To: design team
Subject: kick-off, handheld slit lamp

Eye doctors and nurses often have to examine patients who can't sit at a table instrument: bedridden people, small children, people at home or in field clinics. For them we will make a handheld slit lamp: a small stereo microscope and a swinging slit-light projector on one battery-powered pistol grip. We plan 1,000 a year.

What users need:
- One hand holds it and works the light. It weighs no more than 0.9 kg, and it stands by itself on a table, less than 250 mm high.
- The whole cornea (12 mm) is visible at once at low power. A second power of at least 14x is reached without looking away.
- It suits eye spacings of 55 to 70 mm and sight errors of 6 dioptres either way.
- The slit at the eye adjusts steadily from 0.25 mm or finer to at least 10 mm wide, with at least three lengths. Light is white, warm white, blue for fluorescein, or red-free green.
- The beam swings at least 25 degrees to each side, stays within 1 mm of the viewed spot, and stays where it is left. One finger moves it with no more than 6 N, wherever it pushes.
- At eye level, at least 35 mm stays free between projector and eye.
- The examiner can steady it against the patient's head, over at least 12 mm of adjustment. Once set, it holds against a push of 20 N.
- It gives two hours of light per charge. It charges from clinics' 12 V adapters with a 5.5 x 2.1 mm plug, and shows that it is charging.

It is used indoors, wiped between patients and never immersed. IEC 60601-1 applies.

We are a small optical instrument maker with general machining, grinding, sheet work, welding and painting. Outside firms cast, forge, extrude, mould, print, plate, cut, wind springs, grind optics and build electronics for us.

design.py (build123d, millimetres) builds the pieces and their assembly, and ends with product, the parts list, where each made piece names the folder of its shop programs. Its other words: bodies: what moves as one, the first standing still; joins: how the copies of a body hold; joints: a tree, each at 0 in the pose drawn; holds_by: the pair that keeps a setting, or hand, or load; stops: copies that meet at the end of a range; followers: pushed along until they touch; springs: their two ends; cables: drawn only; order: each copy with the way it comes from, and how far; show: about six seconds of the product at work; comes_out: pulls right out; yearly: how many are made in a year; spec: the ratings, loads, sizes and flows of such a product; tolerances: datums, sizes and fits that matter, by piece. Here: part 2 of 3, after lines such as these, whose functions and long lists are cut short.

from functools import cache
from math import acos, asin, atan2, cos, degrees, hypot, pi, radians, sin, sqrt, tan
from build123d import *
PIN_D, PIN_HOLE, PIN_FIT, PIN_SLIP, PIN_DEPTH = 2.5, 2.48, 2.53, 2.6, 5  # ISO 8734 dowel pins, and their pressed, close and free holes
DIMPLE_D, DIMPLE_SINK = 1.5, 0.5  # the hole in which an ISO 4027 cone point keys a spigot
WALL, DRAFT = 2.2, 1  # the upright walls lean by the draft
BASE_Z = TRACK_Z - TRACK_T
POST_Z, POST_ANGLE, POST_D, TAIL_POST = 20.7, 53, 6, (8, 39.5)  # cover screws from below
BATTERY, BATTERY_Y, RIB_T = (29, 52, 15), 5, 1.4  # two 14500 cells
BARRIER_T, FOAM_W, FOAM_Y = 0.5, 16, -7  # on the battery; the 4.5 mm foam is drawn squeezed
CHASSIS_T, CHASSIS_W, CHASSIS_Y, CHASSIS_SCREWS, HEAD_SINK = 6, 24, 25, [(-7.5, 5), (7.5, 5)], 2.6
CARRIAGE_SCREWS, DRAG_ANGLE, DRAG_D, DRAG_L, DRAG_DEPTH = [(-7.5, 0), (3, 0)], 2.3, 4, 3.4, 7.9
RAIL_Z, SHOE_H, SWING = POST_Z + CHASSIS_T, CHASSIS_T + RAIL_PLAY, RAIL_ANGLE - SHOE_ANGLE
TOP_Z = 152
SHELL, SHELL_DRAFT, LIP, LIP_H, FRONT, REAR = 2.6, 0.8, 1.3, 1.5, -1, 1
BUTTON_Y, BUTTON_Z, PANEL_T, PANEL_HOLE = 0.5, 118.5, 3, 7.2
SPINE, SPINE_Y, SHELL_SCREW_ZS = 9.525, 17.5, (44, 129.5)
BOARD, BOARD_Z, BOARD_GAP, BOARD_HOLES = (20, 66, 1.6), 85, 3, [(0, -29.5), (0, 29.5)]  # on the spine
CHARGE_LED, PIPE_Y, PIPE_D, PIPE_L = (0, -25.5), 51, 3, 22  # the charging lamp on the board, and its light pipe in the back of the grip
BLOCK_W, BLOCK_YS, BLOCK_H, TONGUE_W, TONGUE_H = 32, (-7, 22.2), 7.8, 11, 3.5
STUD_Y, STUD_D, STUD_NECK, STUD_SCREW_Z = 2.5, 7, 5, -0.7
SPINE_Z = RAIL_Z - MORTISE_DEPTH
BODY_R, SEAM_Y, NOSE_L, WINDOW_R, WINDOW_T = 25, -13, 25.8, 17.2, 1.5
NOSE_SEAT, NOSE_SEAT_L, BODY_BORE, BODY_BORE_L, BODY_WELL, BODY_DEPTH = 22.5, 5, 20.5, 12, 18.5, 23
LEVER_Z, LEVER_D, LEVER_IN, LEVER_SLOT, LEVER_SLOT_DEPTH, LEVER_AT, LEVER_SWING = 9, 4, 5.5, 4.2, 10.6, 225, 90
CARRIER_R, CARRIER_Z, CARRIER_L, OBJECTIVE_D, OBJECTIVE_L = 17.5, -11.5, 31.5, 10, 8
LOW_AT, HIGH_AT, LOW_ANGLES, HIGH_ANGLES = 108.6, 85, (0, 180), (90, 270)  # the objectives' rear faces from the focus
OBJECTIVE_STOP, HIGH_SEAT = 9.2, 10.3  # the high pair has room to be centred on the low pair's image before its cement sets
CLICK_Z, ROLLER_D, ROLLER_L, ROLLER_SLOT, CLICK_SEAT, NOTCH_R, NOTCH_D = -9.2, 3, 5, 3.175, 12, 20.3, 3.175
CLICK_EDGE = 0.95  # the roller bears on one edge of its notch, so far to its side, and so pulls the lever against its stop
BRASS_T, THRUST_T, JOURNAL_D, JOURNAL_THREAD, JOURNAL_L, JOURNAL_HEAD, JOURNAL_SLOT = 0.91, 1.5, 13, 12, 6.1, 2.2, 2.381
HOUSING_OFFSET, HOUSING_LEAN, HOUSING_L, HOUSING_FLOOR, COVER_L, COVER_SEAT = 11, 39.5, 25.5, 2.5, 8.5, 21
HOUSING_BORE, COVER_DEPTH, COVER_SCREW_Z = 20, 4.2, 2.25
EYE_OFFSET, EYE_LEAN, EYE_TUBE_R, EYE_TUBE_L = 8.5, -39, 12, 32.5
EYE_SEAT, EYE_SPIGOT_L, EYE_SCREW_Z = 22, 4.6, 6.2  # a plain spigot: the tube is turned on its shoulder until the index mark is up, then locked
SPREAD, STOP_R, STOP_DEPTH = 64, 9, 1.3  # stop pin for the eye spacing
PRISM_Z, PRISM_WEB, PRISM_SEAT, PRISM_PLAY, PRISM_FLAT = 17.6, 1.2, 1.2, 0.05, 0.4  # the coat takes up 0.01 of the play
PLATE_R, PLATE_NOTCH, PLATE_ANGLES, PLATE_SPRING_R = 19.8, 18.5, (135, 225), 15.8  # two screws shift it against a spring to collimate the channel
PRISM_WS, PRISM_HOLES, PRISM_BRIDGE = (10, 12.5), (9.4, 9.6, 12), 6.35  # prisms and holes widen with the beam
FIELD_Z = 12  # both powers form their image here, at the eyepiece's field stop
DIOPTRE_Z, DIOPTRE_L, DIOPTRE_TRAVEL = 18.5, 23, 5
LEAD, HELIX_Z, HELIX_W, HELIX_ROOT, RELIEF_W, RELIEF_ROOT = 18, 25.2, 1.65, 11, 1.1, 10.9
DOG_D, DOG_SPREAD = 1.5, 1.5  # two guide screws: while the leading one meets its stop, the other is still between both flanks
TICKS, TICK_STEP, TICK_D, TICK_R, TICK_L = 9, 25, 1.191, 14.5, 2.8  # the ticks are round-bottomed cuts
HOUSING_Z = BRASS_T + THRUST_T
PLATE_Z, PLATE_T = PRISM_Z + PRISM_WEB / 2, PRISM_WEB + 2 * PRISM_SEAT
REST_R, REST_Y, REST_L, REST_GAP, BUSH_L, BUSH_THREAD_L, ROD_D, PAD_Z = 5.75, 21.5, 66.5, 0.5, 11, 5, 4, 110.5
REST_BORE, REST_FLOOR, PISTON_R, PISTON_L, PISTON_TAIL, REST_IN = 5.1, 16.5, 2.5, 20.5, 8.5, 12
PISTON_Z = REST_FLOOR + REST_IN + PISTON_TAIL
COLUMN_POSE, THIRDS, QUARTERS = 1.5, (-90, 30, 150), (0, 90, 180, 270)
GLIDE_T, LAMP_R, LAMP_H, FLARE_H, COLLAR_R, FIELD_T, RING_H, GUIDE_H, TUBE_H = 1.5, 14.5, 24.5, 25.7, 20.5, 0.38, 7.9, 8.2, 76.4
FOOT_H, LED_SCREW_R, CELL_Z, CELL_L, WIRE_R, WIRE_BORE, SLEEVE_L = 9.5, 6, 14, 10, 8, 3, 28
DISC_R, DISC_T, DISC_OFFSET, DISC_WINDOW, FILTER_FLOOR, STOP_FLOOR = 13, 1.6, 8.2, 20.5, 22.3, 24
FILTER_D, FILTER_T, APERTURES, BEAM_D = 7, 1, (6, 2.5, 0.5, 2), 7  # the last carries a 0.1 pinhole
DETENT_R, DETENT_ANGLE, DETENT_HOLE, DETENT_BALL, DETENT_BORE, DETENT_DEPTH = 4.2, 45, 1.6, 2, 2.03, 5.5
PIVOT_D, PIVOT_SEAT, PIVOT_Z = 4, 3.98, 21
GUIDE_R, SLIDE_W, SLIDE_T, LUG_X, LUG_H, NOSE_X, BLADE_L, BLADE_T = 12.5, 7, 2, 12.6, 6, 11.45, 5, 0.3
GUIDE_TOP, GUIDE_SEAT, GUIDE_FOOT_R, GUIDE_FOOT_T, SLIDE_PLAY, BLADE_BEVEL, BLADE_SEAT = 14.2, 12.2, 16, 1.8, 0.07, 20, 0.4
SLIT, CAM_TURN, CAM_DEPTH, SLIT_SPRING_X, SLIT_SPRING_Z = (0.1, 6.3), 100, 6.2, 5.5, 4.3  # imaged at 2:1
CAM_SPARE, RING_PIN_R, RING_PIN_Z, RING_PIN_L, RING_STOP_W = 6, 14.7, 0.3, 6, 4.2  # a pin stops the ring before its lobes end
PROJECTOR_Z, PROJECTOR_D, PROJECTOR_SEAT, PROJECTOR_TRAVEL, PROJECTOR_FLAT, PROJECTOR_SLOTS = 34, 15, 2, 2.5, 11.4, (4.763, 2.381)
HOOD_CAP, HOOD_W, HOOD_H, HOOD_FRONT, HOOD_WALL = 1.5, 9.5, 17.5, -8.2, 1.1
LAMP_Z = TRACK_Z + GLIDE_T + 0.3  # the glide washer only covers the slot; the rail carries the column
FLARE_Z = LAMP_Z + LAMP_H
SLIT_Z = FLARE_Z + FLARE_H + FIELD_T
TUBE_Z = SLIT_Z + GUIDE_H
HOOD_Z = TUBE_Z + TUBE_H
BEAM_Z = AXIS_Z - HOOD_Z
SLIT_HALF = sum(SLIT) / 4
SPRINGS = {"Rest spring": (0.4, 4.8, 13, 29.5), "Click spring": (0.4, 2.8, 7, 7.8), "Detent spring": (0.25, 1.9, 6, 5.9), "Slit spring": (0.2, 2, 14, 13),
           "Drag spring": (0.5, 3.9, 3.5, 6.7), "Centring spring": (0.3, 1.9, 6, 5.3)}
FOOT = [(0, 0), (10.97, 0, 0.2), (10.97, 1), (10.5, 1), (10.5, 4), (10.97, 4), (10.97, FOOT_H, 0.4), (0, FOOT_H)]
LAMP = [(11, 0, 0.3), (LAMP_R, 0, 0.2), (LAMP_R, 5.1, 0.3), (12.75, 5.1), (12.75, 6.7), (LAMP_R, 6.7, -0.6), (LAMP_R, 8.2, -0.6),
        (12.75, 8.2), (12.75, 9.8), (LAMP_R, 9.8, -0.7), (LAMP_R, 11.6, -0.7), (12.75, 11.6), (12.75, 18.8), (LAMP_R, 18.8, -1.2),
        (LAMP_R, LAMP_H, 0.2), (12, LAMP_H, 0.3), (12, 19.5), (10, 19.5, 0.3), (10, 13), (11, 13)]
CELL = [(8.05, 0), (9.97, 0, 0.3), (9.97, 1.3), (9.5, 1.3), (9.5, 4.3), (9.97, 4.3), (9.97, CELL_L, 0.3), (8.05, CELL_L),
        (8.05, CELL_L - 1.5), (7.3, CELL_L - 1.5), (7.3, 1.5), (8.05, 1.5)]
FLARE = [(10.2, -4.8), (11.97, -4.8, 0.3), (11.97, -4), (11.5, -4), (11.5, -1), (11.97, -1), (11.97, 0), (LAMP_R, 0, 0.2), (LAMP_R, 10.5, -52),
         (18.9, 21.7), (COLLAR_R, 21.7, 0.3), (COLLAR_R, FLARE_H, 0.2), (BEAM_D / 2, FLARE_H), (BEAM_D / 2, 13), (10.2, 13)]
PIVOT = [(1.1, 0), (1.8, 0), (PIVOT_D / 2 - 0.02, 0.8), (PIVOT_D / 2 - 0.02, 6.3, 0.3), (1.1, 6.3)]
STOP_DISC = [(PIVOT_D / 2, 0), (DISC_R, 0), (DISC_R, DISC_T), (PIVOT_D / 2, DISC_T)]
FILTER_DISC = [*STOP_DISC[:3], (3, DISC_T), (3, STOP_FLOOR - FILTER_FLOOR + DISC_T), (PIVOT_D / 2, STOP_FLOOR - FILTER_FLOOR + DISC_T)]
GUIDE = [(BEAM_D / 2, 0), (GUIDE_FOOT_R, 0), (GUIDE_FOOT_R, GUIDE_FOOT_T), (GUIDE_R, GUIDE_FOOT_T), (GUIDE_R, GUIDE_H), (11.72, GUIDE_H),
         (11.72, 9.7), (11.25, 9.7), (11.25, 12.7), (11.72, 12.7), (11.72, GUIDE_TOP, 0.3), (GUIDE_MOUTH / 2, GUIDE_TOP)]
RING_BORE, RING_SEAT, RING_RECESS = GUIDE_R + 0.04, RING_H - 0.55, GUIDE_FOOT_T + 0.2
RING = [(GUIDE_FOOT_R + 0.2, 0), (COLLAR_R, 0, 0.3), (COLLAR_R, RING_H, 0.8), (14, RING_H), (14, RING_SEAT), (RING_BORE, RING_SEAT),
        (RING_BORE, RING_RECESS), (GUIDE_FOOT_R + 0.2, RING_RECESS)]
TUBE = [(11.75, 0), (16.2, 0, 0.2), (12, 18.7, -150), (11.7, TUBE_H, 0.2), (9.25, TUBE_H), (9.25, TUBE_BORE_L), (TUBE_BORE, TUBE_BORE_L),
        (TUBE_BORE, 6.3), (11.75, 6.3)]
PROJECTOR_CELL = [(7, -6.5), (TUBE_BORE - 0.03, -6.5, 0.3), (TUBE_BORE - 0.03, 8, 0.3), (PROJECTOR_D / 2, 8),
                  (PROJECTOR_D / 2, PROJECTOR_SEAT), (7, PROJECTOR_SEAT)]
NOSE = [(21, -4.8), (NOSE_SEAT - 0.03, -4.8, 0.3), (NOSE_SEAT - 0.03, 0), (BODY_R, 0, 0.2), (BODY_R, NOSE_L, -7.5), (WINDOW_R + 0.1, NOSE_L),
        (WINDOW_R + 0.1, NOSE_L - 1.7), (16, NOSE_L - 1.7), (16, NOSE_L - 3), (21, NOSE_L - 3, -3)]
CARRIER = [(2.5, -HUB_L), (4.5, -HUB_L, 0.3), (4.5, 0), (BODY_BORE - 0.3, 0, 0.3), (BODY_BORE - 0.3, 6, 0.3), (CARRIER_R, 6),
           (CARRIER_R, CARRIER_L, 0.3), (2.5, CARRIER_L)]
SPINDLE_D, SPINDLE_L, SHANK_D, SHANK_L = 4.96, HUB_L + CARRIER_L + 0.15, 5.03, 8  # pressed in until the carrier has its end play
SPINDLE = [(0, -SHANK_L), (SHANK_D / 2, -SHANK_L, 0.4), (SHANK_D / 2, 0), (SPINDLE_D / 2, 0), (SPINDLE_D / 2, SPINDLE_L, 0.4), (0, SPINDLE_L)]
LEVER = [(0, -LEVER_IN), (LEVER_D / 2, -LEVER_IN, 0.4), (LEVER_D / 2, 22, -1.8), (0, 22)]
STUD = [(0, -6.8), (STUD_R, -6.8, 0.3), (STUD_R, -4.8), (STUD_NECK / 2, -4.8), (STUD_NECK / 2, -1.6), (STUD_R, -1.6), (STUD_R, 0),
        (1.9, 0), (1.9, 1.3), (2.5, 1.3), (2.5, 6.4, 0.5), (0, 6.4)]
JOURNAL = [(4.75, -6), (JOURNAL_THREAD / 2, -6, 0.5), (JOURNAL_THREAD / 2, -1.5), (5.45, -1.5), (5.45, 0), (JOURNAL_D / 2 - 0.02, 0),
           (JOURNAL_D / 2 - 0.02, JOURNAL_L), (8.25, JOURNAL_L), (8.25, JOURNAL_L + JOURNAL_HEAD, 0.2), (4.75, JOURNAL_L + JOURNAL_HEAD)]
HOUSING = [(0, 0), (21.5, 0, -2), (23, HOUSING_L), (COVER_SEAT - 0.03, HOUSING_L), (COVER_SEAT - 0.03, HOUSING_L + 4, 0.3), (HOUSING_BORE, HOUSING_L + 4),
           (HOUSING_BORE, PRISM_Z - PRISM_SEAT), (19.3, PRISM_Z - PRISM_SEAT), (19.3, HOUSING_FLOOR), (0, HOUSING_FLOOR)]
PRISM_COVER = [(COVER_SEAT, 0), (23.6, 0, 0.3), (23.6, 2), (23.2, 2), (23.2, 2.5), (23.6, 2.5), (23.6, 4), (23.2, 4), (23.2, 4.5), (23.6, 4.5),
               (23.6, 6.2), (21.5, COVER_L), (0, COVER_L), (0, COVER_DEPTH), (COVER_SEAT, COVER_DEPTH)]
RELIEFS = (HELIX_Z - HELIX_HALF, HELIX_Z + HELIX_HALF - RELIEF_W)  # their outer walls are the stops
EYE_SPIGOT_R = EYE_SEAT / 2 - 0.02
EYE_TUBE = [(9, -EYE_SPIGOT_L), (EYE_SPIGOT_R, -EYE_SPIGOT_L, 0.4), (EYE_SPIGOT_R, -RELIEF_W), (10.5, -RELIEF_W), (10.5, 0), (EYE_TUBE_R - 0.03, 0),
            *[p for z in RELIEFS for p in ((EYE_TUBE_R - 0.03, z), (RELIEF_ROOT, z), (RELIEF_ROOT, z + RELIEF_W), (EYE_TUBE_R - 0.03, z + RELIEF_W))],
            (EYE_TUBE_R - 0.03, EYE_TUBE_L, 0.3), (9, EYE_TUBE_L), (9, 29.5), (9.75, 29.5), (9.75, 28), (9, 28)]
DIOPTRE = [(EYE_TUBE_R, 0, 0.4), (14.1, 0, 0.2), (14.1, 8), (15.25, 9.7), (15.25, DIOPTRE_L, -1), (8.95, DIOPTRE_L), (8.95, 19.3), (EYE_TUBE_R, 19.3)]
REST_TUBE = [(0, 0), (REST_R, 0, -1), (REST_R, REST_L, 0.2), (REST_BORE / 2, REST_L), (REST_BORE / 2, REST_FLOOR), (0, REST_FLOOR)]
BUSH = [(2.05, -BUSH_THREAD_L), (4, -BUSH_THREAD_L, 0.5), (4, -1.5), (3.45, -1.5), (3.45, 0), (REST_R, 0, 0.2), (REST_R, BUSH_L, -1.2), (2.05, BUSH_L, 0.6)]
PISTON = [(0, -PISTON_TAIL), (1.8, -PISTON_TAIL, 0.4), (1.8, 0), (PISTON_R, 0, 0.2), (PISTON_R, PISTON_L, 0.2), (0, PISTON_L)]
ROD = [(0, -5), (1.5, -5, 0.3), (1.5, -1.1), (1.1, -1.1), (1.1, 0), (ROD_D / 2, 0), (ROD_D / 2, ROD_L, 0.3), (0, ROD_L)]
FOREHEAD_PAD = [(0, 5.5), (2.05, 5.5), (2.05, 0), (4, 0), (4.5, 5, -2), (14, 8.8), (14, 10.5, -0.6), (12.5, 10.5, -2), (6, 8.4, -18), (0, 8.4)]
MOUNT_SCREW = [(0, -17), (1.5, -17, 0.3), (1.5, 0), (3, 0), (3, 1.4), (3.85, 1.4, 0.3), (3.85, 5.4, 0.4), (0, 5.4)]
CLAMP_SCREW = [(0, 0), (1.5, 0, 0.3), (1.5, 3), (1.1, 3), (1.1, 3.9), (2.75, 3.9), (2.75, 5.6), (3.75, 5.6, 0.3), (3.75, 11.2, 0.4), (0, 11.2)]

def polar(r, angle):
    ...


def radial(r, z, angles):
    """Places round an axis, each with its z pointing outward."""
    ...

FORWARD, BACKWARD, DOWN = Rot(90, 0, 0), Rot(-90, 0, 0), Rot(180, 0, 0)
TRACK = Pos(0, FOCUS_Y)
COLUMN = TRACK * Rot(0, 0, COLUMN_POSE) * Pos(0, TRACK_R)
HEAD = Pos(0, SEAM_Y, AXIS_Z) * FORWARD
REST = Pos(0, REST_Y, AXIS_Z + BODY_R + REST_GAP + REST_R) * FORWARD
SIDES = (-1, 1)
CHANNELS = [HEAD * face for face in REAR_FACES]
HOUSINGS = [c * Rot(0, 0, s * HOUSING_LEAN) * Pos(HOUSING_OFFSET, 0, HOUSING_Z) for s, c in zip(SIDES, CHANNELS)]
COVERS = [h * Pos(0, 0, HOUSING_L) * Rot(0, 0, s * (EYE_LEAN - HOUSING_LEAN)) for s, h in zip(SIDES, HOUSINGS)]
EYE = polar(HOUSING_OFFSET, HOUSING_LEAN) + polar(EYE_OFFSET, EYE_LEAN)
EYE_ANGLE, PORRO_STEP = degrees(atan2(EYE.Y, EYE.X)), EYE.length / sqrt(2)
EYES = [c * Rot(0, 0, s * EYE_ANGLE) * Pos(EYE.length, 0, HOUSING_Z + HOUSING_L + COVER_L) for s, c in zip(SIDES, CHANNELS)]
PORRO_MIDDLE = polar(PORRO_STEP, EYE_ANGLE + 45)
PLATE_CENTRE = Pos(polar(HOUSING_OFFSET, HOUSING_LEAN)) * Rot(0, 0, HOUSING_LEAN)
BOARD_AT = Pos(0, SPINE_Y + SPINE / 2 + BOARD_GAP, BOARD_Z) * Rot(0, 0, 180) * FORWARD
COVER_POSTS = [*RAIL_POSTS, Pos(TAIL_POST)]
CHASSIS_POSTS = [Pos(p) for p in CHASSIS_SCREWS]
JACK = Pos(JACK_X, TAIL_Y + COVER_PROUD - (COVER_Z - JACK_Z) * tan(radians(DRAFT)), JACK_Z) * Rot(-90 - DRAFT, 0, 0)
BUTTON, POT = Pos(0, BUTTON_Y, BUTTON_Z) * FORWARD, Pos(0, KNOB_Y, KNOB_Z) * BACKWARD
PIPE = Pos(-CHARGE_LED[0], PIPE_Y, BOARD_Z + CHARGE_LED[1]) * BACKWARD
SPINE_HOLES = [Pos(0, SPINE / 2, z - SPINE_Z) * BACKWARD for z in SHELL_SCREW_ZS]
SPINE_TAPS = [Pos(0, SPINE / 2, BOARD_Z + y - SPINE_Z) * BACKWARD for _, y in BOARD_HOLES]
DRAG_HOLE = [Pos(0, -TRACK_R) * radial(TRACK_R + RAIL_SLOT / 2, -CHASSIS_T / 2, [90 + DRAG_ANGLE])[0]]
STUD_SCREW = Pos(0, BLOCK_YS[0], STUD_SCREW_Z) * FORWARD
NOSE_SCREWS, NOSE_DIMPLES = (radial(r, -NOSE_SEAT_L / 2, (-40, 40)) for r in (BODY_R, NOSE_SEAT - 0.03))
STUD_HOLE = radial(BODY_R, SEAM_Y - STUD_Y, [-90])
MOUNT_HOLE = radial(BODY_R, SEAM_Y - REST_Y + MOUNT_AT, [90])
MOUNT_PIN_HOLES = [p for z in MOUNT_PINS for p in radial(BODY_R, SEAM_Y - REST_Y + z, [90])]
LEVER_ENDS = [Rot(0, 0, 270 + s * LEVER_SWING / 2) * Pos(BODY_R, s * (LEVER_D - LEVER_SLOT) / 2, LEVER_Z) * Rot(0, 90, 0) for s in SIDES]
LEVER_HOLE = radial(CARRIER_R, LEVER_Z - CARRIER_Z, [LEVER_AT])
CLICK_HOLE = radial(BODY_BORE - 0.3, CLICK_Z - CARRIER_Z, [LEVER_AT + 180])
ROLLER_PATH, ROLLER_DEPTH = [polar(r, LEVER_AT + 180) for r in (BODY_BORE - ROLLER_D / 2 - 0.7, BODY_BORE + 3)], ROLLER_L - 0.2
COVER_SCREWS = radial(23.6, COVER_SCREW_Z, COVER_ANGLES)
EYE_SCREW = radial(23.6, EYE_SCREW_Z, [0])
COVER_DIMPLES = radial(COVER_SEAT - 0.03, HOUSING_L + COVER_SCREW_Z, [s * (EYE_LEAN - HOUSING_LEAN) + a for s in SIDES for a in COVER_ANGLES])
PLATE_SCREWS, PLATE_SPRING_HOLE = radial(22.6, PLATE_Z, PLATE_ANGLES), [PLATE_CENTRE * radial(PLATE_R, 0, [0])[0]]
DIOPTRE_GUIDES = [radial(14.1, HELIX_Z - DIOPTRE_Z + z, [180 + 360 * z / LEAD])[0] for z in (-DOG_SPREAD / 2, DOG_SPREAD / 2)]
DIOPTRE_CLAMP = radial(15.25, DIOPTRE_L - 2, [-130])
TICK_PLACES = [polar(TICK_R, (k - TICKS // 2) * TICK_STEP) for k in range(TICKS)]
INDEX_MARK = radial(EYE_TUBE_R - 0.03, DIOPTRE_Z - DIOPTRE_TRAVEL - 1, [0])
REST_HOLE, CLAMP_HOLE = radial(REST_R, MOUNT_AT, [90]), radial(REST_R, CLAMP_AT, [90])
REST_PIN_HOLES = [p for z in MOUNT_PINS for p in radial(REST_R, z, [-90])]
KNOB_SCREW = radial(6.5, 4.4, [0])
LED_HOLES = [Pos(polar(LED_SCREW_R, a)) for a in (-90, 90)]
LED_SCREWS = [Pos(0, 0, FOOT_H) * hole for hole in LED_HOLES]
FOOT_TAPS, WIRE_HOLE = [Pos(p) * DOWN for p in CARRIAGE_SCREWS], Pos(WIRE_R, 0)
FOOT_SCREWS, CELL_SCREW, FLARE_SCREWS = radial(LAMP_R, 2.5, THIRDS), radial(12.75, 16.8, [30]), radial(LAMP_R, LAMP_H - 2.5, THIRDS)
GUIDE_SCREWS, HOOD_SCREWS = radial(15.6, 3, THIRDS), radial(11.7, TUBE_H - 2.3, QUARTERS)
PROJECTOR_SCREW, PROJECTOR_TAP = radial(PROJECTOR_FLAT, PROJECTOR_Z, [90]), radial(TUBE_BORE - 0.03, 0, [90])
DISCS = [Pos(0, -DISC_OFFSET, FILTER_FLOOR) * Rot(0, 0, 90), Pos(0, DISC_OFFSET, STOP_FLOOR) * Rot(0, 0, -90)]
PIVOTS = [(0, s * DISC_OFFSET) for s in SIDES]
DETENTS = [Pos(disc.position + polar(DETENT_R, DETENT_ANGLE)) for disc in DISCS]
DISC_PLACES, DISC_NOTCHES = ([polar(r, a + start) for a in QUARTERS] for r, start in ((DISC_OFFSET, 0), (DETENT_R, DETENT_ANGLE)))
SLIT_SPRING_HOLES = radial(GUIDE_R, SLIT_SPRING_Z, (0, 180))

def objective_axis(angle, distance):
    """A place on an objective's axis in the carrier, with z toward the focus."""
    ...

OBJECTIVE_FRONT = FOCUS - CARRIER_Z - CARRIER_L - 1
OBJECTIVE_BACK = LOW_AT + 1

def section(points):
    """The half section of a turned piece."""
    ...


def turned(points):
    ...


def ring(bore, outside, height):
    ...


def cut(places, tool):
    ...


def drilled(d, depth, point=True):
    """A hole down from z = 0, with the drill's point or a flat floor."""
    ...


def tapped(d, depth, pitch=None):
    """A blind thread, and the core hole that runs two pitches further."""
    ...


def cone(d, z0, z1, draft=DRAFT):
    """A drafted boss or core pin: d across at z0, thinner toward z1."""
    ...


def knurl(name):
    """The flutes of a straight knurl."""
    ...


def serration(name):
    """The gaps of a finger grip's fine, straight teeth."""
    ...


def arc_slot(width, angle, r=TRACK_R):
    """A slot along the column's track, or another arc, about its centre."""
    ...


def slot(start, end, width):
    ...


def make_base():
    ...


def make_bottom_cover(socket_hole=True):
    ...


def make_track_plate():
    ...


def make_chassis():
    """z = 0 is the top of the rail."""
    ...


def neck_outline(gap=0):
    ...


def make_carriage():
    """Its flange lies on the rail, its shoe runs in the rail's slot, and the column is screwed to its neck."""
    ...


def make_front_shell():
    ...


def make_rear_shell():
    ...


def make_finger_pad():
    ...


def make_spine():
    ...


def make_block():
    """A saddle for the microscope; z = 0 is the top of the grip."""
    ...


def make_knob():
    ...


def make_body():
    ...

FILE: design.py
def lever_slots():
    """Each half of the slot is cut along the lever's place at that end."""
    return [end * slot((0, 0), (0, -s * polar(BODY_R, LEVER_SWING / 2).Y), LEVER_SLOT) for s, end in zip(SIDES, LEVER_ENDS)]


def make_nose():
    """The ends of its slot are the lever's stops."""
    with BuildPart() as nose:
        revolve(section(NOSE), Axis.Z)
        for half in lever_slots():
            extrude(half, -LEVER_SLOT_DEPTH, mode=Mode.SUBTRACT)
        cut(NOSE_DIMPLES, drilled(DIMPLE_D, 2, False))
    return nose.part

def make_carrier():
    """The low objectives seat on shoulders from behind, the high ones from the front."""
    with BuildPart() as carrier:
        revolve(section(CARRIER), Axis.Z)
        cut([objective_axis(a, OBJECTIVE_FRONT) for a in QUARTERS], drilled(OBJECTIVE_STOP, OBJECTIVE_BACK - OBJECTIVE_FRONT, False))
        cut([objective_axis(a, LOW_AT) * DOWN for a in LOW_ANGLES], drilled(OBJECTIVE_D, OBJECTIVE_L, False))
        cut([objective_axis(a, OBJECTIVE_FRONT) for a in HIGH_ANGLES], drilled(HIGH_SEAT, HIGH_AT - OBJECTIVE_FRONT, False))
        cut(LEVER_HOLE, tapped(LEVER_D, LEVER_IN + 1.1))
        extrude(slot(*ROLLER_PATH, ROLLER_SLOT), ROLLER_DEPTH, (0, 0, 1), mode=Mode.SUBTRACT)
        cut(CLICK_HOLE, drilled(ROLLER_D, BODY_BORE - 0.3 - CLICK_SEAT))
    return carrier.part


def make_spindle():
    with BuildPart() as spindle:
        revolve(section(SPINDLE), Axis.Z)
        cut([Pos(0, 0, SPINDLE_L)], tapped(3, 7))
    return spindle.part


def make_lever():
    return turned(LEVER)


def make_stud():
    return turned(STUD)


def make_journal():
    """A hollow shoulder screw, slotted for its key."""
    with BuildPart() as journal:
        revolve(section(JOURNAL), Axis.Z)
        with Locations((0, 0, JOURNAL_L + JOURNAL_HEAD)):
            Box(20, JOURNAL_SLOT, 2, mode=Mode.SUBTRACT)
    return journal.part


def keyed_washer(r, thick):
    with BuildPart() as washer:
        with BuildSketch():
            Circle(r)
            Circle(JOURNAL_D / 2 + 0.1, mode=Mode.SUBTRACT)
            with Locations((STOP_R, 0)):
                Circle(PIN_D / 2 + 0.1, mode=Mode.SUBTRACT)
        extrude(amount=thick)
    return washer.part


def make_brass_washer():
    return keyed_washer(11.5, BRASS_T)


def make_thrust_washer():
    return keyed_washer(12.75, THRUST_T)


def stop_grooves():
    """One groove for each side, so that left and right housings are alike."""
    with BuildSketch() as grooves:
        for s in SIDES:
            path = [polar(STOP_R, s * (HOUSING_LEAN + t * SPREAD)) - Vector(HOUSING_OFFSET, 0) for t in (0, 0.5, 1)]
            SlotArc(Edge.make_three_point_arc(*path), PIN_SLIP)
    return grooves.sketch


def make_prism_housing():
    with BuildPart() as housing:
        revolve(section(HOUSING), Axis.Z)
        cut([Pos(-HOUSING_OFFSET, 0) * DOWN], drilled(JOURNAL_D, HOUSING_FLOOR, False))
        extrude(stop_grooves(), STOP_DEPTH, (0, 0, 1), mode=Mode.SUBTRACT)
        cut(PLATE_SCREWS, drilled(2, 3, False))
        cut(COVER_DIMPLES, drilled(DIMPLE_D, 1.5, False))
    return housing.part


def plate_notches():
    """The collimating screws stand in them, and key the plate."""
    with BuildSketch() as notches:
        with Locations(*[Rot(0, 0, a) * Pos(PLATE_NOTCH, 0) for a in PLATE_ANGLES]):
            RectangleRounded(4, 2.6, 0.8, align=(Align.MIN, Align.CENTER))
    return PLATE_CENTRE * notches.sketch

def prism_seats():
    """The rear prism's and the front prism's. Each prism is cemented against the unbroken flank of its seat, which squares the pair."""
    return [slot(*ends, width + PRISM_PLAY) for ends, width in zip((((0, 0), PORRO_MIDDLE), (PORRO_MIDDLE, EYE)), PRISM_WS)]

def prism_plate(side):
    """The light passes it three times. Each face has one prism's seat, so the plates are handed: the rear prism's face looks along side * z."""
    with BuildPart() as plate:
        with Locations(PLATE_CENTRE):
            Cylinder(PLATE_R, PLATE_T)
        extrude(plate_notches(), PLATE_T, both=True, mode=Mode.SUBTRACT)
        for s, seat in zip((side, -side), prism_seats()):
            extrude(Pos(0, 0, s * PRISM_WEB / 2) * seat, PRISM_SEAT, (0, 0, s), mode=Mode.SUBTRACT)
        extrude(Pos(0, 0, -side * PRISM_WEB / 2) * slot((0, 0), PORRO_MIDDLE, PRISM_BRIDGE), PRISM_SEAT, (0, 0, -side), mode=Mode.SUBTRACT)
        for place, d in zip(((0, 0), PORRO_MIDDLE, EYE), PRISM_HOLES):
            with Locations(place):
                Hole(d / 2)
        extrude(slot(PORRO_MIDDLE, EYE, PRISM_BRIDGE), PLATE_T, both=True, mode=Mode.SUBTRACT)
        cut(PLATE_SPRING_HOLE, drilled(2.1, PLATE_R - PLATE_SPRING_R))
    return plate.part


def make_prism_plate():
    """For the right eye."""
    return prism_plate(-1)


def make_left_prism_plate():
    return prism_plate(1)


def make_prism_cover():
    with BuildPart() as cover:
        revolve(section(PRISM_COVER), Axis.Z)
        add(serration("Prism cover"), mode=Mode.SUBTRACT)
        cut([Pos(EYE_OFFSET, 0, COVER_L)], drilled(EYE_SEAT, COVER_L - COVER_DEPTH, False))
        cut(COVER_SCREWS, drilled(2, 3.5, False))
        cut(EYE_SCREW, drilled(2, 5, False))
    return cover.part


def make_eyepiece_tube():
    """The dioptre ring's guide screws run in a steep helix between two reliefs."""
    z0, z1 = RELIEFS[0], RELIEFS[1] + RELIEF_W
    with BuildPart() as helix:
        with BuildSketch(Plane.XZ):
            with Locations((HELIX_ROOT + 1, 0)):
                Rectangle(2, HELIX_W)
        sweep(path=Edge.make_helix(LEAD, LEAD, HELIX_ROOT + 1), is_frenet=True)
    with BuildPart() as groove:
        add(Pos(0, 0, HELIX_Z - LEAD / 2) * helix.part)
        add(cone(30, z0, z1, 0), mode=Mode.INTERSECT)
    with BuildPart() as tube:
        revolve(section(EYE_TUBE), Axis.Z)
        add(groove.part, mode=Mode.SUBTRACT)
        cut(INDEX_MARK, drilled(1, 0.3))
    return tube.part


def make_dioptre_ring():
    with BuildPart() as ring:
        revolve(section(DIOPTRE), Axis.Z)
        cut([Pos(p) * DOWN for p in TICK_PLACES], drilled(TICK_D, TICK_L, False))
        cut(DIOPTRE_GUIDES, drilled(2.5, 3, False))
        cut(DIOPTRE_CLAMP, drilled(2, 7, False))
    return ring.part


# ---- Forehead rest

def rest_pin_slot():
    """The rear pin stands in a slot, so that both pins can fit closely."""
    return REST_PIN_HOLES[0] * slot((-0.3, 0), (0.3, 0), PIN_FIT)


def make_rest_tube():
    with BuildPart() as tube:
        revolve(section(REST_TUBE), Axis.Z)
        cut([Pos(0, 0, REST_L)], tapped(8, BUSH_THREAD_L + 1.2, 0.75))
        cut(REST_HOLE, drilled(3.2, 2 * REST_R, False))
        cut(CLAMP_HOLE, drilled(3, REST_R, False))
        extrude(rest_pin_slot(), 3, (0, 1, 0), mode=Mode.SUBTRACT)
        cut(REST_PIN_HOLES[1:], drilled(PIN_FIT, 3, False))
    return tube.part


def make_rest_bush():
    return turned(BUSH)


def make_piston():
    with BuildPart() as piston:
        revolve(section(PISTON), Axis.Z)
        cut([Pos(0, 0, PISTON_L)], tapped(3, 6))
    return piston.part


def make_rest_rod():
    return turned(ROD)


def make_forehead_pad():
    return turned(FOREHEAD_PAD)


def thumbscrew(points, name):
    with BuildPart() as screw:
        revolve(section(points), Axis.Z)
        add(serration(name), mode=Mode.SUBTRACT)
    return screw.part


def make_mount_screw():
    return thumbscrew(MOUNT_SCREW, "Mount screw")


def make_clamp_screw():
    return thumbscrew(CLAMP_SCREW, "Clamp screw")


# ---- Light column

def make_glide_washer():
    with BuildPart() as washer:
        with BuildSketch():
            Circle(LAMP_R)
            add(neck_outline(0.2), mode=Mode.SUBTRACT)
        extrude(amount=GLIDE_T)
    return washer.part


def make_foot():
    """It carries the LED and takes its heat; the wires go straight down through carriage and gib."""
    with BuildPart() as foot:
        revolve(section(FOOT), Axis.Z)
        cut(LED_SCREWS, tapped(2, 3.5))
        cut(FOOT_TAPS, drilled(3, FOOT_H))
        with Locations(WIRE_HOLE):
            Hole(WIRE_BORE / 2)
    return foot.part


def make_lamp_housing():
    with BuildPart() as housing:
        revolve(section(LAMP), Axis.Z)
        cut(FOOT_SCREWS + CELL_SCREW + FLARE_SCREWS, drilled(2.5, 4, False))
    return housing.part


def make_condenser_cell():
    return turned(CELL)


def disc_pocket(side):
    """Room for one disc, and the window through which a finger turns it."""
    with BuildSketch() as pocket:
        with Locations((0, side * DISC_OFFSET)):
            Circle(DISC_R + 0.3)
        with Locations((0, side * COLLAR_R)):
            Rectangle(DISC_WINDOW, COLLAR_R)
    return pocket.sketch


def make_flared_housing():
    with BuildPart() as housing:
        revolve(section(FLARE), Axis.Z)
        for side, floor in zip(SIDES, (FILTER_FLOOR, STOP_FLOOR)):
            extrude(Pos(0, 0, floor) * disc_pocket(side), 5, (0, 0, 1), mode=Mode.SUBTRACT)
        cut([Pos(x, y, FLARE_H) for x, y in PIVOTS], drilled(PIVOT_SEAT, FLARE_H - PIVOT_Z, False))
        cut([Pos(x, y, PIVOT_Z) for x, y in PIVOTS], tapped(2, 4.8))
        cut(DETENTS, drilled(DETENT_BORE, DETENT_DEPTH, False))
    return housing.part


def make_pivot_bush():
    return turned(PIVOT)


def disc(points, holes, seats):
    with BuildPart() as wheel:
        revolve(section(points), Axis.Z)
        add(knurl("Disc"), mode=Mode.SUBTRACT)
        for place, d in zip(DISC_PLACES, holes):
            with Locations(place):
                Hole(d / 2)
        cut([Pos(p.X, p.Y, DISC_T) for p in seats], drilled(FILTER_D + 0.1, FILTER_T + 0.05, False))
        with Locations(*DISC_NOTCHES):
            Hole(DETENT_HOLE / 2)
    return wheel.part


def make_filter_disc():
    return disc(FILTER_DISC, [BEAM_D - 0.8] * 4, DISC_PLACES[1:])


def make_aperture_disc():
    return disc(STOP_DISC, APERTURES, DISC_PLACES[3:])


def make_field_plate():
    with BuildPart() as plate:
        with BuildSketch():
            Circle(COLLAR_R - 0.5)
            Circle(BEAM_D / 2 - 0.25, mode=Mode.SUBTRACT)
            with Locations(*PIVOTS):
                Circle(PIVOT_D / 2 + 0.1, mode=Mode.SUBTRACT)
        extrude(amount=FIELD_T)
    return plate.part


def ring_stop():
    """The gap in the guide's flange whose ends stop the ring's pin."""
    return arc_slot(RING_STOP_W, CAM_TURN / 2 - degrees((RING_STOP_W - PIN_D) / 2 / RING_PIN_R), RING_PIN_R)


def make_slit_guide():
    with BuildPart() as guide:
        revolve(section(GUIDE), Axis.Z)
        Box(3 * GUIDE_R, SLIDE_W + SLIDE_PLAY, 2 * (SLIDE_T + SLIDE_PLAY), mode=Mode.SUBTRACT)
        extrude(ring_stop(), GUIDE_FOOT_T, (0, 0, 1), mode=Mode.SUBTRACT)
        with Locations(*PIVOTS):
            Hole(1.1)
        cut([Pos(x, y) * DOWN for x, y in PIVOTS], drilled(PIVOT_D, 1.5, False))
        cut([Pos(x, y, GUIDE_TOP) for x, y in PIVOTS], drilled(PIVOT_D, GUIDE_TOP - GUIDE_SEAT, False))
        cut(SLIT_SPRING_HOLES, drilled(2.2, GUIDE_R - SLIT_SPRING_X))
    return guide.part


def slide_outline():
    with BuildSketch() as outline:
        Polygon((1.5, -SLIDE_W / 2), (NOSE_X, -SLIDE_W / 2), (NOSE_X, SLIDE_W / 2), (1.5, SLIDE_W / 2), align=None)
        with Locations((NOSE_X, 0)):
            Circle(SLIDE_W / 2)
    return outline.sketch


def make_slit_slide():
    """x = 0 is the edge of its blade. The spring presses the lug's round nose on the cam."""
    with BuildPart() as slide:
        extrude(slide_outline(), LUG_H, (0, 0, 1))
        with Locations((0, 0, SLIDE_T)):
            Box(2 * LUG_X, 10, 10, align=(Align.CENTER, Align.CENTER, Align.MIN), mode=Mode.SUBTRACT)
        Box(2 * BLADE_L, 10, 2 * BLADE_SEAT, mode=Mode.SUBTRACT)
    return slide.part


def make_slit_blade():
    """Both blades are glued in from below, against a 0.1 feeler, with the ring on its closed stop."""
    with BuildPart() as blade:
        with BuildSketch(Plane.XZ):
            Polygon((0, 0), (BLADE_L - 0.1, 0), (BLADE_L - 0.1, BLADE_T), (BLADE_T / tan(radians(BLADE_BEVEL)), BLADE_T), align=None)
        extrude(amount=SLIDE_W / 2 - 0.1, both=True)
    return blade.part


def cam_lobes():
    """The room that the noses of the two slides sweep, and a little more at each end."""
    path = [polar(NOSE_X + w / 2, a) for w, a in ((SLIT[0], -CAM_TURN / 2), (2 * SLIT_HALF, 0), (SLIT[1], CAM_TURN / 2))]
    centre = Edge.make_three_point_arc(*path).arc_center
    start, end = (centre + (p - centre).rotate(Axis.Z, s * CAM_SPARE) for p, s in zip(path[::2], SIDES))
    with BuildSketch() as lobe:
        SlotArc(Edge.make_three_point_arc(start, path[1], end), SLIDE_W)
        SlotCenterPoint(centre + (end - centre) * 0.7, end, SLIDE_W)
    with BuildSketch() as lobes:
        Circle(RING_BORE)
        with PolarLocations(0, 2):
            add(lobe.sketch)
    return lobes.sketch


def make_slit_ring():
    with BuildPart() as ring:
        revolve(section(RING), Axis.Z)
        add(serration("Slit ring"), mode=Mode.SUBTRACT)
        extrude(cam_lobes(), CAM_DEPTH, (0, 0, 1), mode=Mode.SUBTRACT)
        cut([Pos(0, RING_PIN_R) * DOWN], drilled(PIN_HOLE, RING_PIN_Z + RING_PIN_L + 0.5, False))
    return ring.part


def make_column_tube():
    """The slit is focused from outside: the projector cell's screw slides in a slot at the rear."""
    with BuildPart() as tube:
        revolve(section(TUBE), Axis.Z)
        cut(GUIDE_SCREWS, drilled(2.5, 5, False))
        cut(HOOD_SCREWS, drilled(2, 3.5, False))
        for width, depth in zip(PROJECTOR_SLOTS, (2, -2)):
            extrude(PROJECTOR_SCREW[0] * slot((-PROJECTOR_TRAVEL, 0), (PROJECTOR_TRAVEL, 0), width), depth, (0, 1, 0), mode=Mode.SUBTRACT)
    return tube.part


def make_projector_cell():
    with BuildPart() as cell:
        revolve(section(PROJECTOR_CELL), Axis.Z)
        cut(PROJECTOR_TAP, drilled(2, 4, False))
    return cell.part


def wedge(width, front, slope_at, top):
    """A 45 degree wedge on the hood's cap, whose slope crosses the column's axis at slope_at."""
    with BuildPart() as body:
        with BuildSketch(Plane.YZ):
            Polygon((front, HOOD_CAP), (slope_at - HOOD_CAP, HOOD_CAP), (slope_at - top, top), (front, top), align=None)
        extrude(amount=width / 2, both=True)
    return body.part


def hood_pocket():
    """The prism's room, open to the front."""
    with BuildPart() as pocket:
        with BuildSketch(Plane.XZ.offset(-HOOD_FRONT + 6)):
            with Locations((0, HOOD_CAP - 0.2)):
                Rectangle(HOOD_W - 2 * HOOD_WALL + 0.2, HOOD_H - HOOD_WALL - HOOD_CAP + 0.4, align=(Align.CENTER, Align.MIN))
        extrude(amount=-25, taper=0.55)
        split(bisect_by=Plane((0, 0, BEAM_Z + 0.1), z_dir=(0, 1, 1)), keep=Keep.BOTTOM)
    return pocket.part


def hood_bore():
    return [cone(15.6, -6, 0), cone(7, 0, HOOD_CAP + 1)]


def make_hood():
    with BuildPart() as hood:
        add(cone(23.4, 0, HOOD_CAP))
        add(cone(18.4, 0, -6, 0.5))
        with BuildSketch(Plane.XY.offset(HOOD_CAP)):
            with Locations((0, HOOD_FRONT - 0.15)):
                Rectangle(HOOD_W + 0.3, 18, align=(Align.CENTER, Align.MIN))
        extrude(amount=HOOD_H - HOOD_CAP, taper=0.55)
        cut([Pos(0, 0, BEAM_Z + 0.1 + HOOD_WALL * sqrt(2)) * Rot(-45, 0, 0) * Pos(0, -0.6, 10)], Box(20, 28.5, 20, mode=Mode.PRIVATE))
        add(hood_pocket(), mode=Mode.SUBTRACT)
        add(hood_bore(), mode=Mode.SUBTRACT)
    return hood.part


def make_driver_board():
    with BuildPart() as board:
        with BuildSketch():
            Rectangle(*BOARD[:2])
            with Locations(*BOARD_HOLES):
                Circle(1.1, mode=Mode.SUBTRACT)
        extrude(amount=BOARD[2])
    return board.part

# ---- Springs, as tubes of their fitted length

CLICK_AT = sqrt(BODY_BORE ** 2 - CLICK_EDGE ** 2) - sqrt(ROLLER_D ** 2 / 4 - CLICK_EDGE ** 2)
DETENT_SINK = sqrt(DETENT_BALL ** 2 - DETENT_HOLE ** 2) / 2
FITTED = {"Drag spring": DRAG_DEPTH - DRAG_L - 0.02, "Rest spring": PISTON_Z - REST_FLOOR, "Click spring": CLICK_AT - ROLLER_D / 2 - CLICK_SEAT,
          "Detent spring": DETENT_DEPTH - DETENT_SINK - DETENT_BALL / 2 + 0.25, "Slit spring": LUG_X + SLIT_HALF - SLIT_SPRING_X,
          "Centring spring": HOUSING_BORE - PLATE_SPRING_R}


def make_spring(name):
    wire, outside = SPRINGS[name][:2]
    return ring(outside - 2 * wire, outside, FITTED[name])


# ---- Bought parts

def hexagon(flats, z0, z1):
    with BuildPart() as prism:
        with BuildSketch(Plane.XY.offset(z0)):
            RegularPolygon(flats / 2, 6, major_radius=False)
        extrude(amount=z1 - z0)
    return prism.part


def set_screw(d, length, point="flat"):
    tip = {"flat": [(d / 2, -length, 0.12 * d)], "cone": [(0.25, -length), (d / 2, d / 2 - 0.25 - length)],
           "dog": [(DOG_D / 2, -length), (DOG_D / 2, 0.88 - length), (d / 2, 1.2 - length)]}[point]
    return turned([(0, -length), *tip, (d / 2, 0), (0, 0)]) - hexagon({2: 0.9, 2.5: 1.3, 3: 1.5}[d], -1.2, 0)


def screw(d, length, head, height, socket, point=None):
    tip = [(0, -length), (0.3, -length), (d / 2, -length + point)] if point else [(0, -length), (d / 2, -length, 0.12 * d)]
    return turned([*tip, (d / 2, 0), (head / 2, 0), (head / 2, height, -0.45 * height), (0, height)]) - hexagon(socket, height / 2, height)


def nut(d, flats, height):
    return hexagon(flats, 0, height) - ring(0, d, height)


def pin(length, d=PIN_D):
    return turned([(0, 0), (d / 2, 0, 0.25), (d / 2, length, 0.25), (0, length)])


def wave_washer(bore, outside, thick, height):
    """Three waves, at their fitted height."""
    rims = [Edge.make_spline([polar(d / 2, a) + (0, 0, (height - thick) * (1 + cos(radians(3 * a))) / 2) for a in range(0, 360, 15)], periodic=True)
            for d in (bore, outside)]
    return Solid.extrude(Face.make_surface_from_curves(*rims), (0, 0, thick))


def o_ring(bore, cord):
    """A greased friction ring; it is drawn round, though its seat squeezes it by 15 to 21 %"""
    return Torus((bore + cord) / 2, cord / 2)


def lens(d, length, sag=0.6):
    """A lens, or a cemented group, with one domed face."""
    with BuildPart() as glass:
        with BuildSketch(Plane.XZ):
            with BuildLine():
                Polyline((0, length + sag), (0, 0), (d / 2, 0), (d / 2, length), (0.45 * d, length))
                TangentArc((0, length + sag), (0.45 * d, length), tangent=(1, 0))
            make_face()
        revolve(axis=Axis.Z)
    return glass.part


def porro_prism(width):
    half = PORRO_STEP / 2 + width / 2
    with BuildPart() as prism:
        with BuildSketch(Plane.XZ):
            Polygon((-half, 0), (half, 0), (PRISM_FLAT, half - PRISM_FLAT), (-PRISM_FLAT, half - PRISM_FLAT), align=None)
        extrude(amount=width / 2, both=True)
        extrude(slot((-PORRO_STEP / 2, 0), (PORRO_STEP / 2, 0), width), half, (0, 0, 1), mode=Mode.INTERSECT)
    return prism.part


def led():
    board = ring(0, 15.8, 1.6) - [hole * ring(0, 2.2, 1.6) for hole in LED_HOLES] - WIRE_HOLE * ring(0, WIRE_BORE, 1.6)
    return board + Pos(0, 0, 1.6) * lens(3.5, 0.7, 1.4)


def terminals(xs, z):
    return [Pos(x, 0, z - 1) * Box(0.5, 1.2, 2) for x in xs]


def switch_body():
    return turned([(0, -9), (3, -9), (3, -6.5), (3.5, -6.5), (3.5, 0), (4.5, 0), (4.5, 0.6), (1.5, 0.6), (1.5, -3), (0, -3)]) + terminals((-2, 2), -9)


def switch_cap():
    return turned([(0, -2.2), (1.45, -2.2), (1.45, 1.6), (4.1, 1.6), (4.1, 5.4, -3.4), (0, 5.4)])


def pot_body():
    bush = ring(0, 7, 5.2) + Pos(0, 0, -3.5) * Box(9.5, 11, 7) + terminals((-2.5, 0, 2.5), -7)
    return bush - Pos(0, 0, 1) * ring(0, 6.05, 6)


def jack():
    return turned([(0, -9), (3.25, -9), (3.25, -8), (4, -8), (4, 0), (5, 0), (5, 2), (2.85, 2), (2.85, -7), (1, -7), (1, 1), (0, 1)]) + \
        [Pos(x, 0, -11) * Box(0.5, 2, 4) for x in (-2.5, 2.5)]


def light_pipe():
    stem, head = PIPE_D / 2, PIPE_D / 2 + 0.5
    return turned([(0, -PIPE_L), (stem, -PIPE_L, 0.3), (stem, 0), (head, 0), (head, 0.6, -0.4), (0, 0.6)])


def battery():
    with BuildPart() as pack:
        with BuildSketch(Plane.XZ):
            RectangleRounded(BATTERY[0], BATTERY[2], 6, align=(Align.CENTER, Align.MIN))
        extrude(amount=BATTERY[1] / 2, both=True)
    return pack.part


def at(frame, x=0, y=0, z=0):
    return list((frame * Pos(x, y, z)).position)


def way(frame, x=0, y=0, z=1):
    return list((frame * Pos(x, y, z)).position - frame.position)


FOOT_AT, FLARE_AT, SLIT_AT, TUBE_AT, HOOD_AT = (COLUMN * Pos(0, 0, z) for z in (LAMP_Z, FLARE_Z, SLIT_Z, TUBE_Z, HOOD_Z))
CARRIAGE_AT = COLUMN * Pos(0, 0, RAIL_Z)
GIB_AT = CARRIAGE_AT * Pos(0, 0, -SHOE_H)
DRAG = CARRIAGE_AT * DRAG_HOLE[0] * Pos(0, 0, -DRAG_DEPTH)
SPINE_AT = Pos(0, SPINE_Y, SPINE_Z)
CARRIER_AT = HEAD * Pos(0, 0, CARRIER_Z)
LOW_OBJECTIVES, HIGH_OBJECTIVES = ([CARRIER_AT * objective_axis(a, z) for a in angles] for z, angles in ((LOW_AT, LOW_ANGLES), (HIGH_AT, HIGH_ANGLES)))
CLICK = CARRIER_AT * CLICK_HOLE[0] * Pos(0, 0, 0.3 - BODY_BORE)
SLIDES = [SLIT_AT * Rot(0, 0, a) * Pos(SLIT_HALF, 0) for a in (0, 180)]
DIOPTRES = [eye * Pos(0, 0, DIOPTRE_Z) for eye in EYES]
PLATES = [c * Pos(0, 0, HOUSING_Z + PLATE_Z) * flip for c, flip in zip(CHANNELS, (DOWN, Pos()))]
CENTRING = [h * radial(PLATE_SPRING_R, PLATE_Z, [0])[0] for h in HOUSINGS]
REAR_PRISMS = [c * Pos(0, 0, HOUSING_Z + PRISM_Z + PRISM_WEB) * Rot(0, 0, s * (EYE_ANGLE + 45)) * Pos(PORRO_STEP / 2, 0) for s, c in zip(SIDES, CHANNELS)]
FRONT_PRISMS = [e * Pos(0, 0, PRISM_Z - HOUSING_L - COVER_L) * Rot(0, 0, -s * 45) * Pos(-PORRO_STEP / 2, 0) * DOWN for s, e in zip(SIDES, EYES)]
CLAMP = REST * CLAMP_HOLE[0] * Pos(0, 0, PISTON_R - REST_R)
KNOB_AT = POT * Pos(0, 0, 0.5)

if __name__ == "__main__":
    m2, m25, dowel, spine_screw, washer_m3 = set_screw(2, 2.5), set_screw(2.5, 3), pin(8), screw(4, 10, 7.6, 2.2, 2.5), ring(3.2, 7, 0.5)
    housing, prism_cover, eyepiece_tube, dioptre_ring = make_prism_housing(), make_prism_cover(), make_eyepiece_tube(), make_dioptre_ring()
    objective, glass = lens(OBJECTIVE_D - 0.03, OBJECTIVE_L), ring(0, FILTER_D, FILTER_T)
    tapping_screw, m2_cap, m2_cone = screw(2.9, 9.5, 5.5, 2.4, 2, 2.3), screw(2, 4, 3.8, 2, 1.5), set_screw(2, 3, "cone")
    filters, stops = ([FLARE_AT * disc_at * Pos(p.X, p.Y, DISC_T - FILTER_T - 0.05) for p in DISC_PLACES] for disc_at in DISCS)
    sunk = lambda frame, holes, depth: [frame * hole * Pos(0, 0, -depth) for hole in holes]
    assembly = Compound(children=[
        make_base(),  # Base-1
        make_bottom_cover(),  # Bottom cover-1
        TRACK * Pos(0, 0, BASE_Z) * make_track_plate(),  # Track plate-1
        *[post * Pos(0, 0, POST_Z - WALL) * DOWN * tapping_screw for post in COVER_POSTS],  # Cover screw
        Pos(0, 0, RAIL_Z) * make_chassis(),  # Chassis-1
        *[post * Pos(0, 0, POST_Z + HEAD_SINK) * DOWN * tapping_screw for post in CHASSIS_POSTS],  # Chassis screw
        Pos(0, BATTERY_Y, WALL) * battery(),  # Battery-1
        Pos(0, BATTERY_Y, WALL + BATTERY[2] + BARRIER_T / 2) * Box(26, 50, BARRIER_T),  # Cell barrier-1
        Pos(0, FOAM_Y, (WALL + BATTERY[2] + BARRIER_T + POST_Z) / 2) * Box(FOAM_W, FOAM_W, POST_Z - WALL - BATTERY[2] - BARRIER_T),  # Foam pad-1
        BOARD_AT * make_driver_board(),  # Driver board-1
        *[SPINE_AT * hole * ring(2.2, 4, BOARD_GAP) for hole in SPINE_TAPS],  # Board spacer
        *[place * screw(2, 8, 3.8, 2, 1.5) for place in sunk(SPINE_AT, SPINE_TAPS, -BOARD_GAP - BOARD[2])],  # Board screw
        JACK * jack(),  # Charging socket-1
        JACK * Pos(0, 0, -WALL - 2) * nut(8, 10, 2),  # Socket nut-1
        make_front_shell(),  # Front shell-1
        make_rear_shell(),  # Rear shell-1
        PIPE * light_pipe(),  # Light pipe-1
        make_finger_pad(),  # Finger pad-1
        SPINE_AT * make_spine(),  # Spine-1
        *[SPINE_AT * hole * Pos(0, 0, SHELL) * screw(2.9, 19, 5.5, 2.4, 2, 2.3) for hole in SPINE_HOLES],  # Shell screw
        *[Pos(0, SPINE_Y, z) * turn * spine_screw for z, turn in ((POST_Z, DOWN), (TOP_Z, Pos()))],  # Spine screw
        BUTTON * switch_body(),  # Light switch-1
        BUTTON * switch_cap(),  # Button-1
        POT * Pos(0, 0, -PANEL_T) * pot_body(),  # Potentiometer-1
        POT * Pos(0, 0, 1 - PANEL_T) * ring(0, 6, 9),  # Potentiometer shaft-1
        *[place * nut(7, 9, 2) for place in (BUTTON * Pos(0, 0, -PANEL_T - 2), POT)],  # Panel nut
        KNOB_AT * make_knob(),  # Knob-1
        sunk(KNOB_AT, KNOB_SCREW, 0.5)[0] * m25,  # Knob screw-1
        Pos(0, 0, TOP_Z) * make_block(),  # Block-1
        sunk(Pos(0, 0, TOP_Z), [STUD_SCREW], STUD_Y - BLOCK_YS[0] - STUD_NECK / 2 - 6)[0] * set_screw(3, 6),  # Stud screw-1
        HEAD * STUD_HOLE[0] * DOWN * make_stud(),  # Stud-1
        HEAD * make_body(),  # Body-1
        HEAD * make_nose(),  # Nose-1
        *[place * m2_cone for place in sunk(HEAD, NOSE_DIMPLES, DIMPLE_SINK - 3)],  # Nose screw
        HEAD * Pos(0, 0, NOSE_L - 1.7) * ring(0, 2 * WINDOW_R, WINDOW_T),  # Window-1
        HEAD * Pos(0, 0, -BODY_DEPTH) * make_spindle(),  # Spindle-1
        HEAD * Pos(0, 0, SPINDLE_L - BODY_DEPTH) * washer_m3,  # Spindle washer-1
        HEAD * Pos(0, 0, SPINDLE_L - BODY_DEPTH + 0.5) * screw(3, 6, 5.7, 1.65, 2),  # Spindle screw-1
        CARRIER_AT * make_carrier(),  # Carrier-1
        *[place * objective for place in LOW_OBJECTIVES],  # Low objective
        *[place * objective for place in HIGH_OBJECTIVES],  # High objective
        CARRIER_AT * LEVER_HOLE[0] * make_lever(),  # Lever-1
        CARRIER_AT * Pos(polar(CLICK_AT, LEVER_AT + 180)) * Pos(0, 0, ROLLER_DEPTH - ROLLER_L - 0.1) * pin(ROLLER_L, ROLLER_D),  # Click roller-1
        CLICK * Pos(0, 0, CLICK_SEAT) * make_spring("Click spring"),  # Click spring-1
        *[c * Pos(STOP_R, 0, HOUSING_Z + STOP_DEPTH - 8.2) * dowel for c in CHANNELS],  # Stop pin
        *[c * make_brass_washer() for c in CHANNELS],  # Brass washer
        *[c * Pos(0, 0, BRASS_T) * make_thrust_washer() for c in CHANNELS],  # Thrust washer
        *[h * housing for h in HOUSINGS],  # Prism housing
        *[c * Pos(0, 0, (HOUSING_Z + HOUSING_FLOOR + JOURNAL_L) / 2) * o_ring(JOURNAL_D, 1.5) for c in CHANNELS],  # Journal O-ring
        *[c * make_journal() for c in CHANNELS],  # Journal
        PLATES[0] * make_prism_plate(),  # Prism plate-1
        PLATES[1] * make_left_prism_plate(),  # Left prism plate-1
        *[place * make_spring("Centring spring") for place in CENTRING],  # Centring spring
        *[h * place * set_screw(2, 4, "cone") for h in HOUSINGS for place in radial(PLATE_NOTCH + 4, PLATE_Z, PLATE_ANGLES)],  # Collimating screw
        *[place * porro_prism(PRISM_WS[0]) for place in REAR_PRISMS],  # Rear prism
        *[place * porro_prism(PRISM_WS[1]) for place in FRONT_PRISMS],  # Front prism
        *[c * prism_cover for c in COVERS],  # Prism cover
        *[place * m2_cone for c in COVERS for place in sunk(c, COVER_SCREWS, 0.13)],  # Prism cover screw
        *[e * eyepiece_tube for e in EYES],  # Eyepiece tube
        *[c * radial(EYE_OFFSET + EYE_SPIGOT_R + 2.5, EYE_SCREW_Z, [0])[0] * m2 for c in COVERS],  # Eyepiece screw
        *[e * Pos(0, 0, 28.75) * o_ring(17.6, 1) for e in EYES],  # Eyepiece O-ring
        *[d * dioptre_ring for d in DIOPTRES],  # Dioptre ring
        *[e * Pos(0, 0, FIELD_Z) * lens(17.85, DIOPTRE_Z + DIOPTRE_L - FIELD_Z - 1) for e in EYES],  # Eyepiece lens
        *[place * set_screw(2.5, 3, "dog") for d in DIOPTRES for place in sunk(d, DIOPTRE_GUIDES, -0.05)],  # Guide screw
        *[sunk(d, DIOPTRE_CLAMP, 3.825)[0] * m2 for d in DIOPTRES],  # Lens screw
        *[place * dowel for place in sunk(HEAD, MOUNT_PIN_HOLES, PIN_DEPTH)],  # Rest pin

        HEAD * MOUNT_HOLE[0] * washer_m3,  # Rest washer-1
        REST * make_rest_tube(),  # Rest tube-1
        REST * REST_HOLE[0] * make_mount_screw(),  # Mount screw-1
        REST * Pos(0, 0, REST_FLOOR) * make_spring("Rest spring"),  # Rest spring-1
        REST * Pos(0, 0, PISTON_Z) * make_piston(),  # Piston-1
        REST * Pos(0, 0, PISTON_Z + PISTON_L) * make_rest_rod(),  # Rest rod-1
        REST * Pos(0, 0, REST_L) * make_rest_bush(),  # Rest bush-1
        REST * Pos(0, 0, PAD_Z) * make_forehead_pad(),  # Forehead pad-1
        CLAMP * make_clamp_screw(),  # Clamp screw-1
        CARRIAGE_AT * make_carriage(),  # Carriage-1
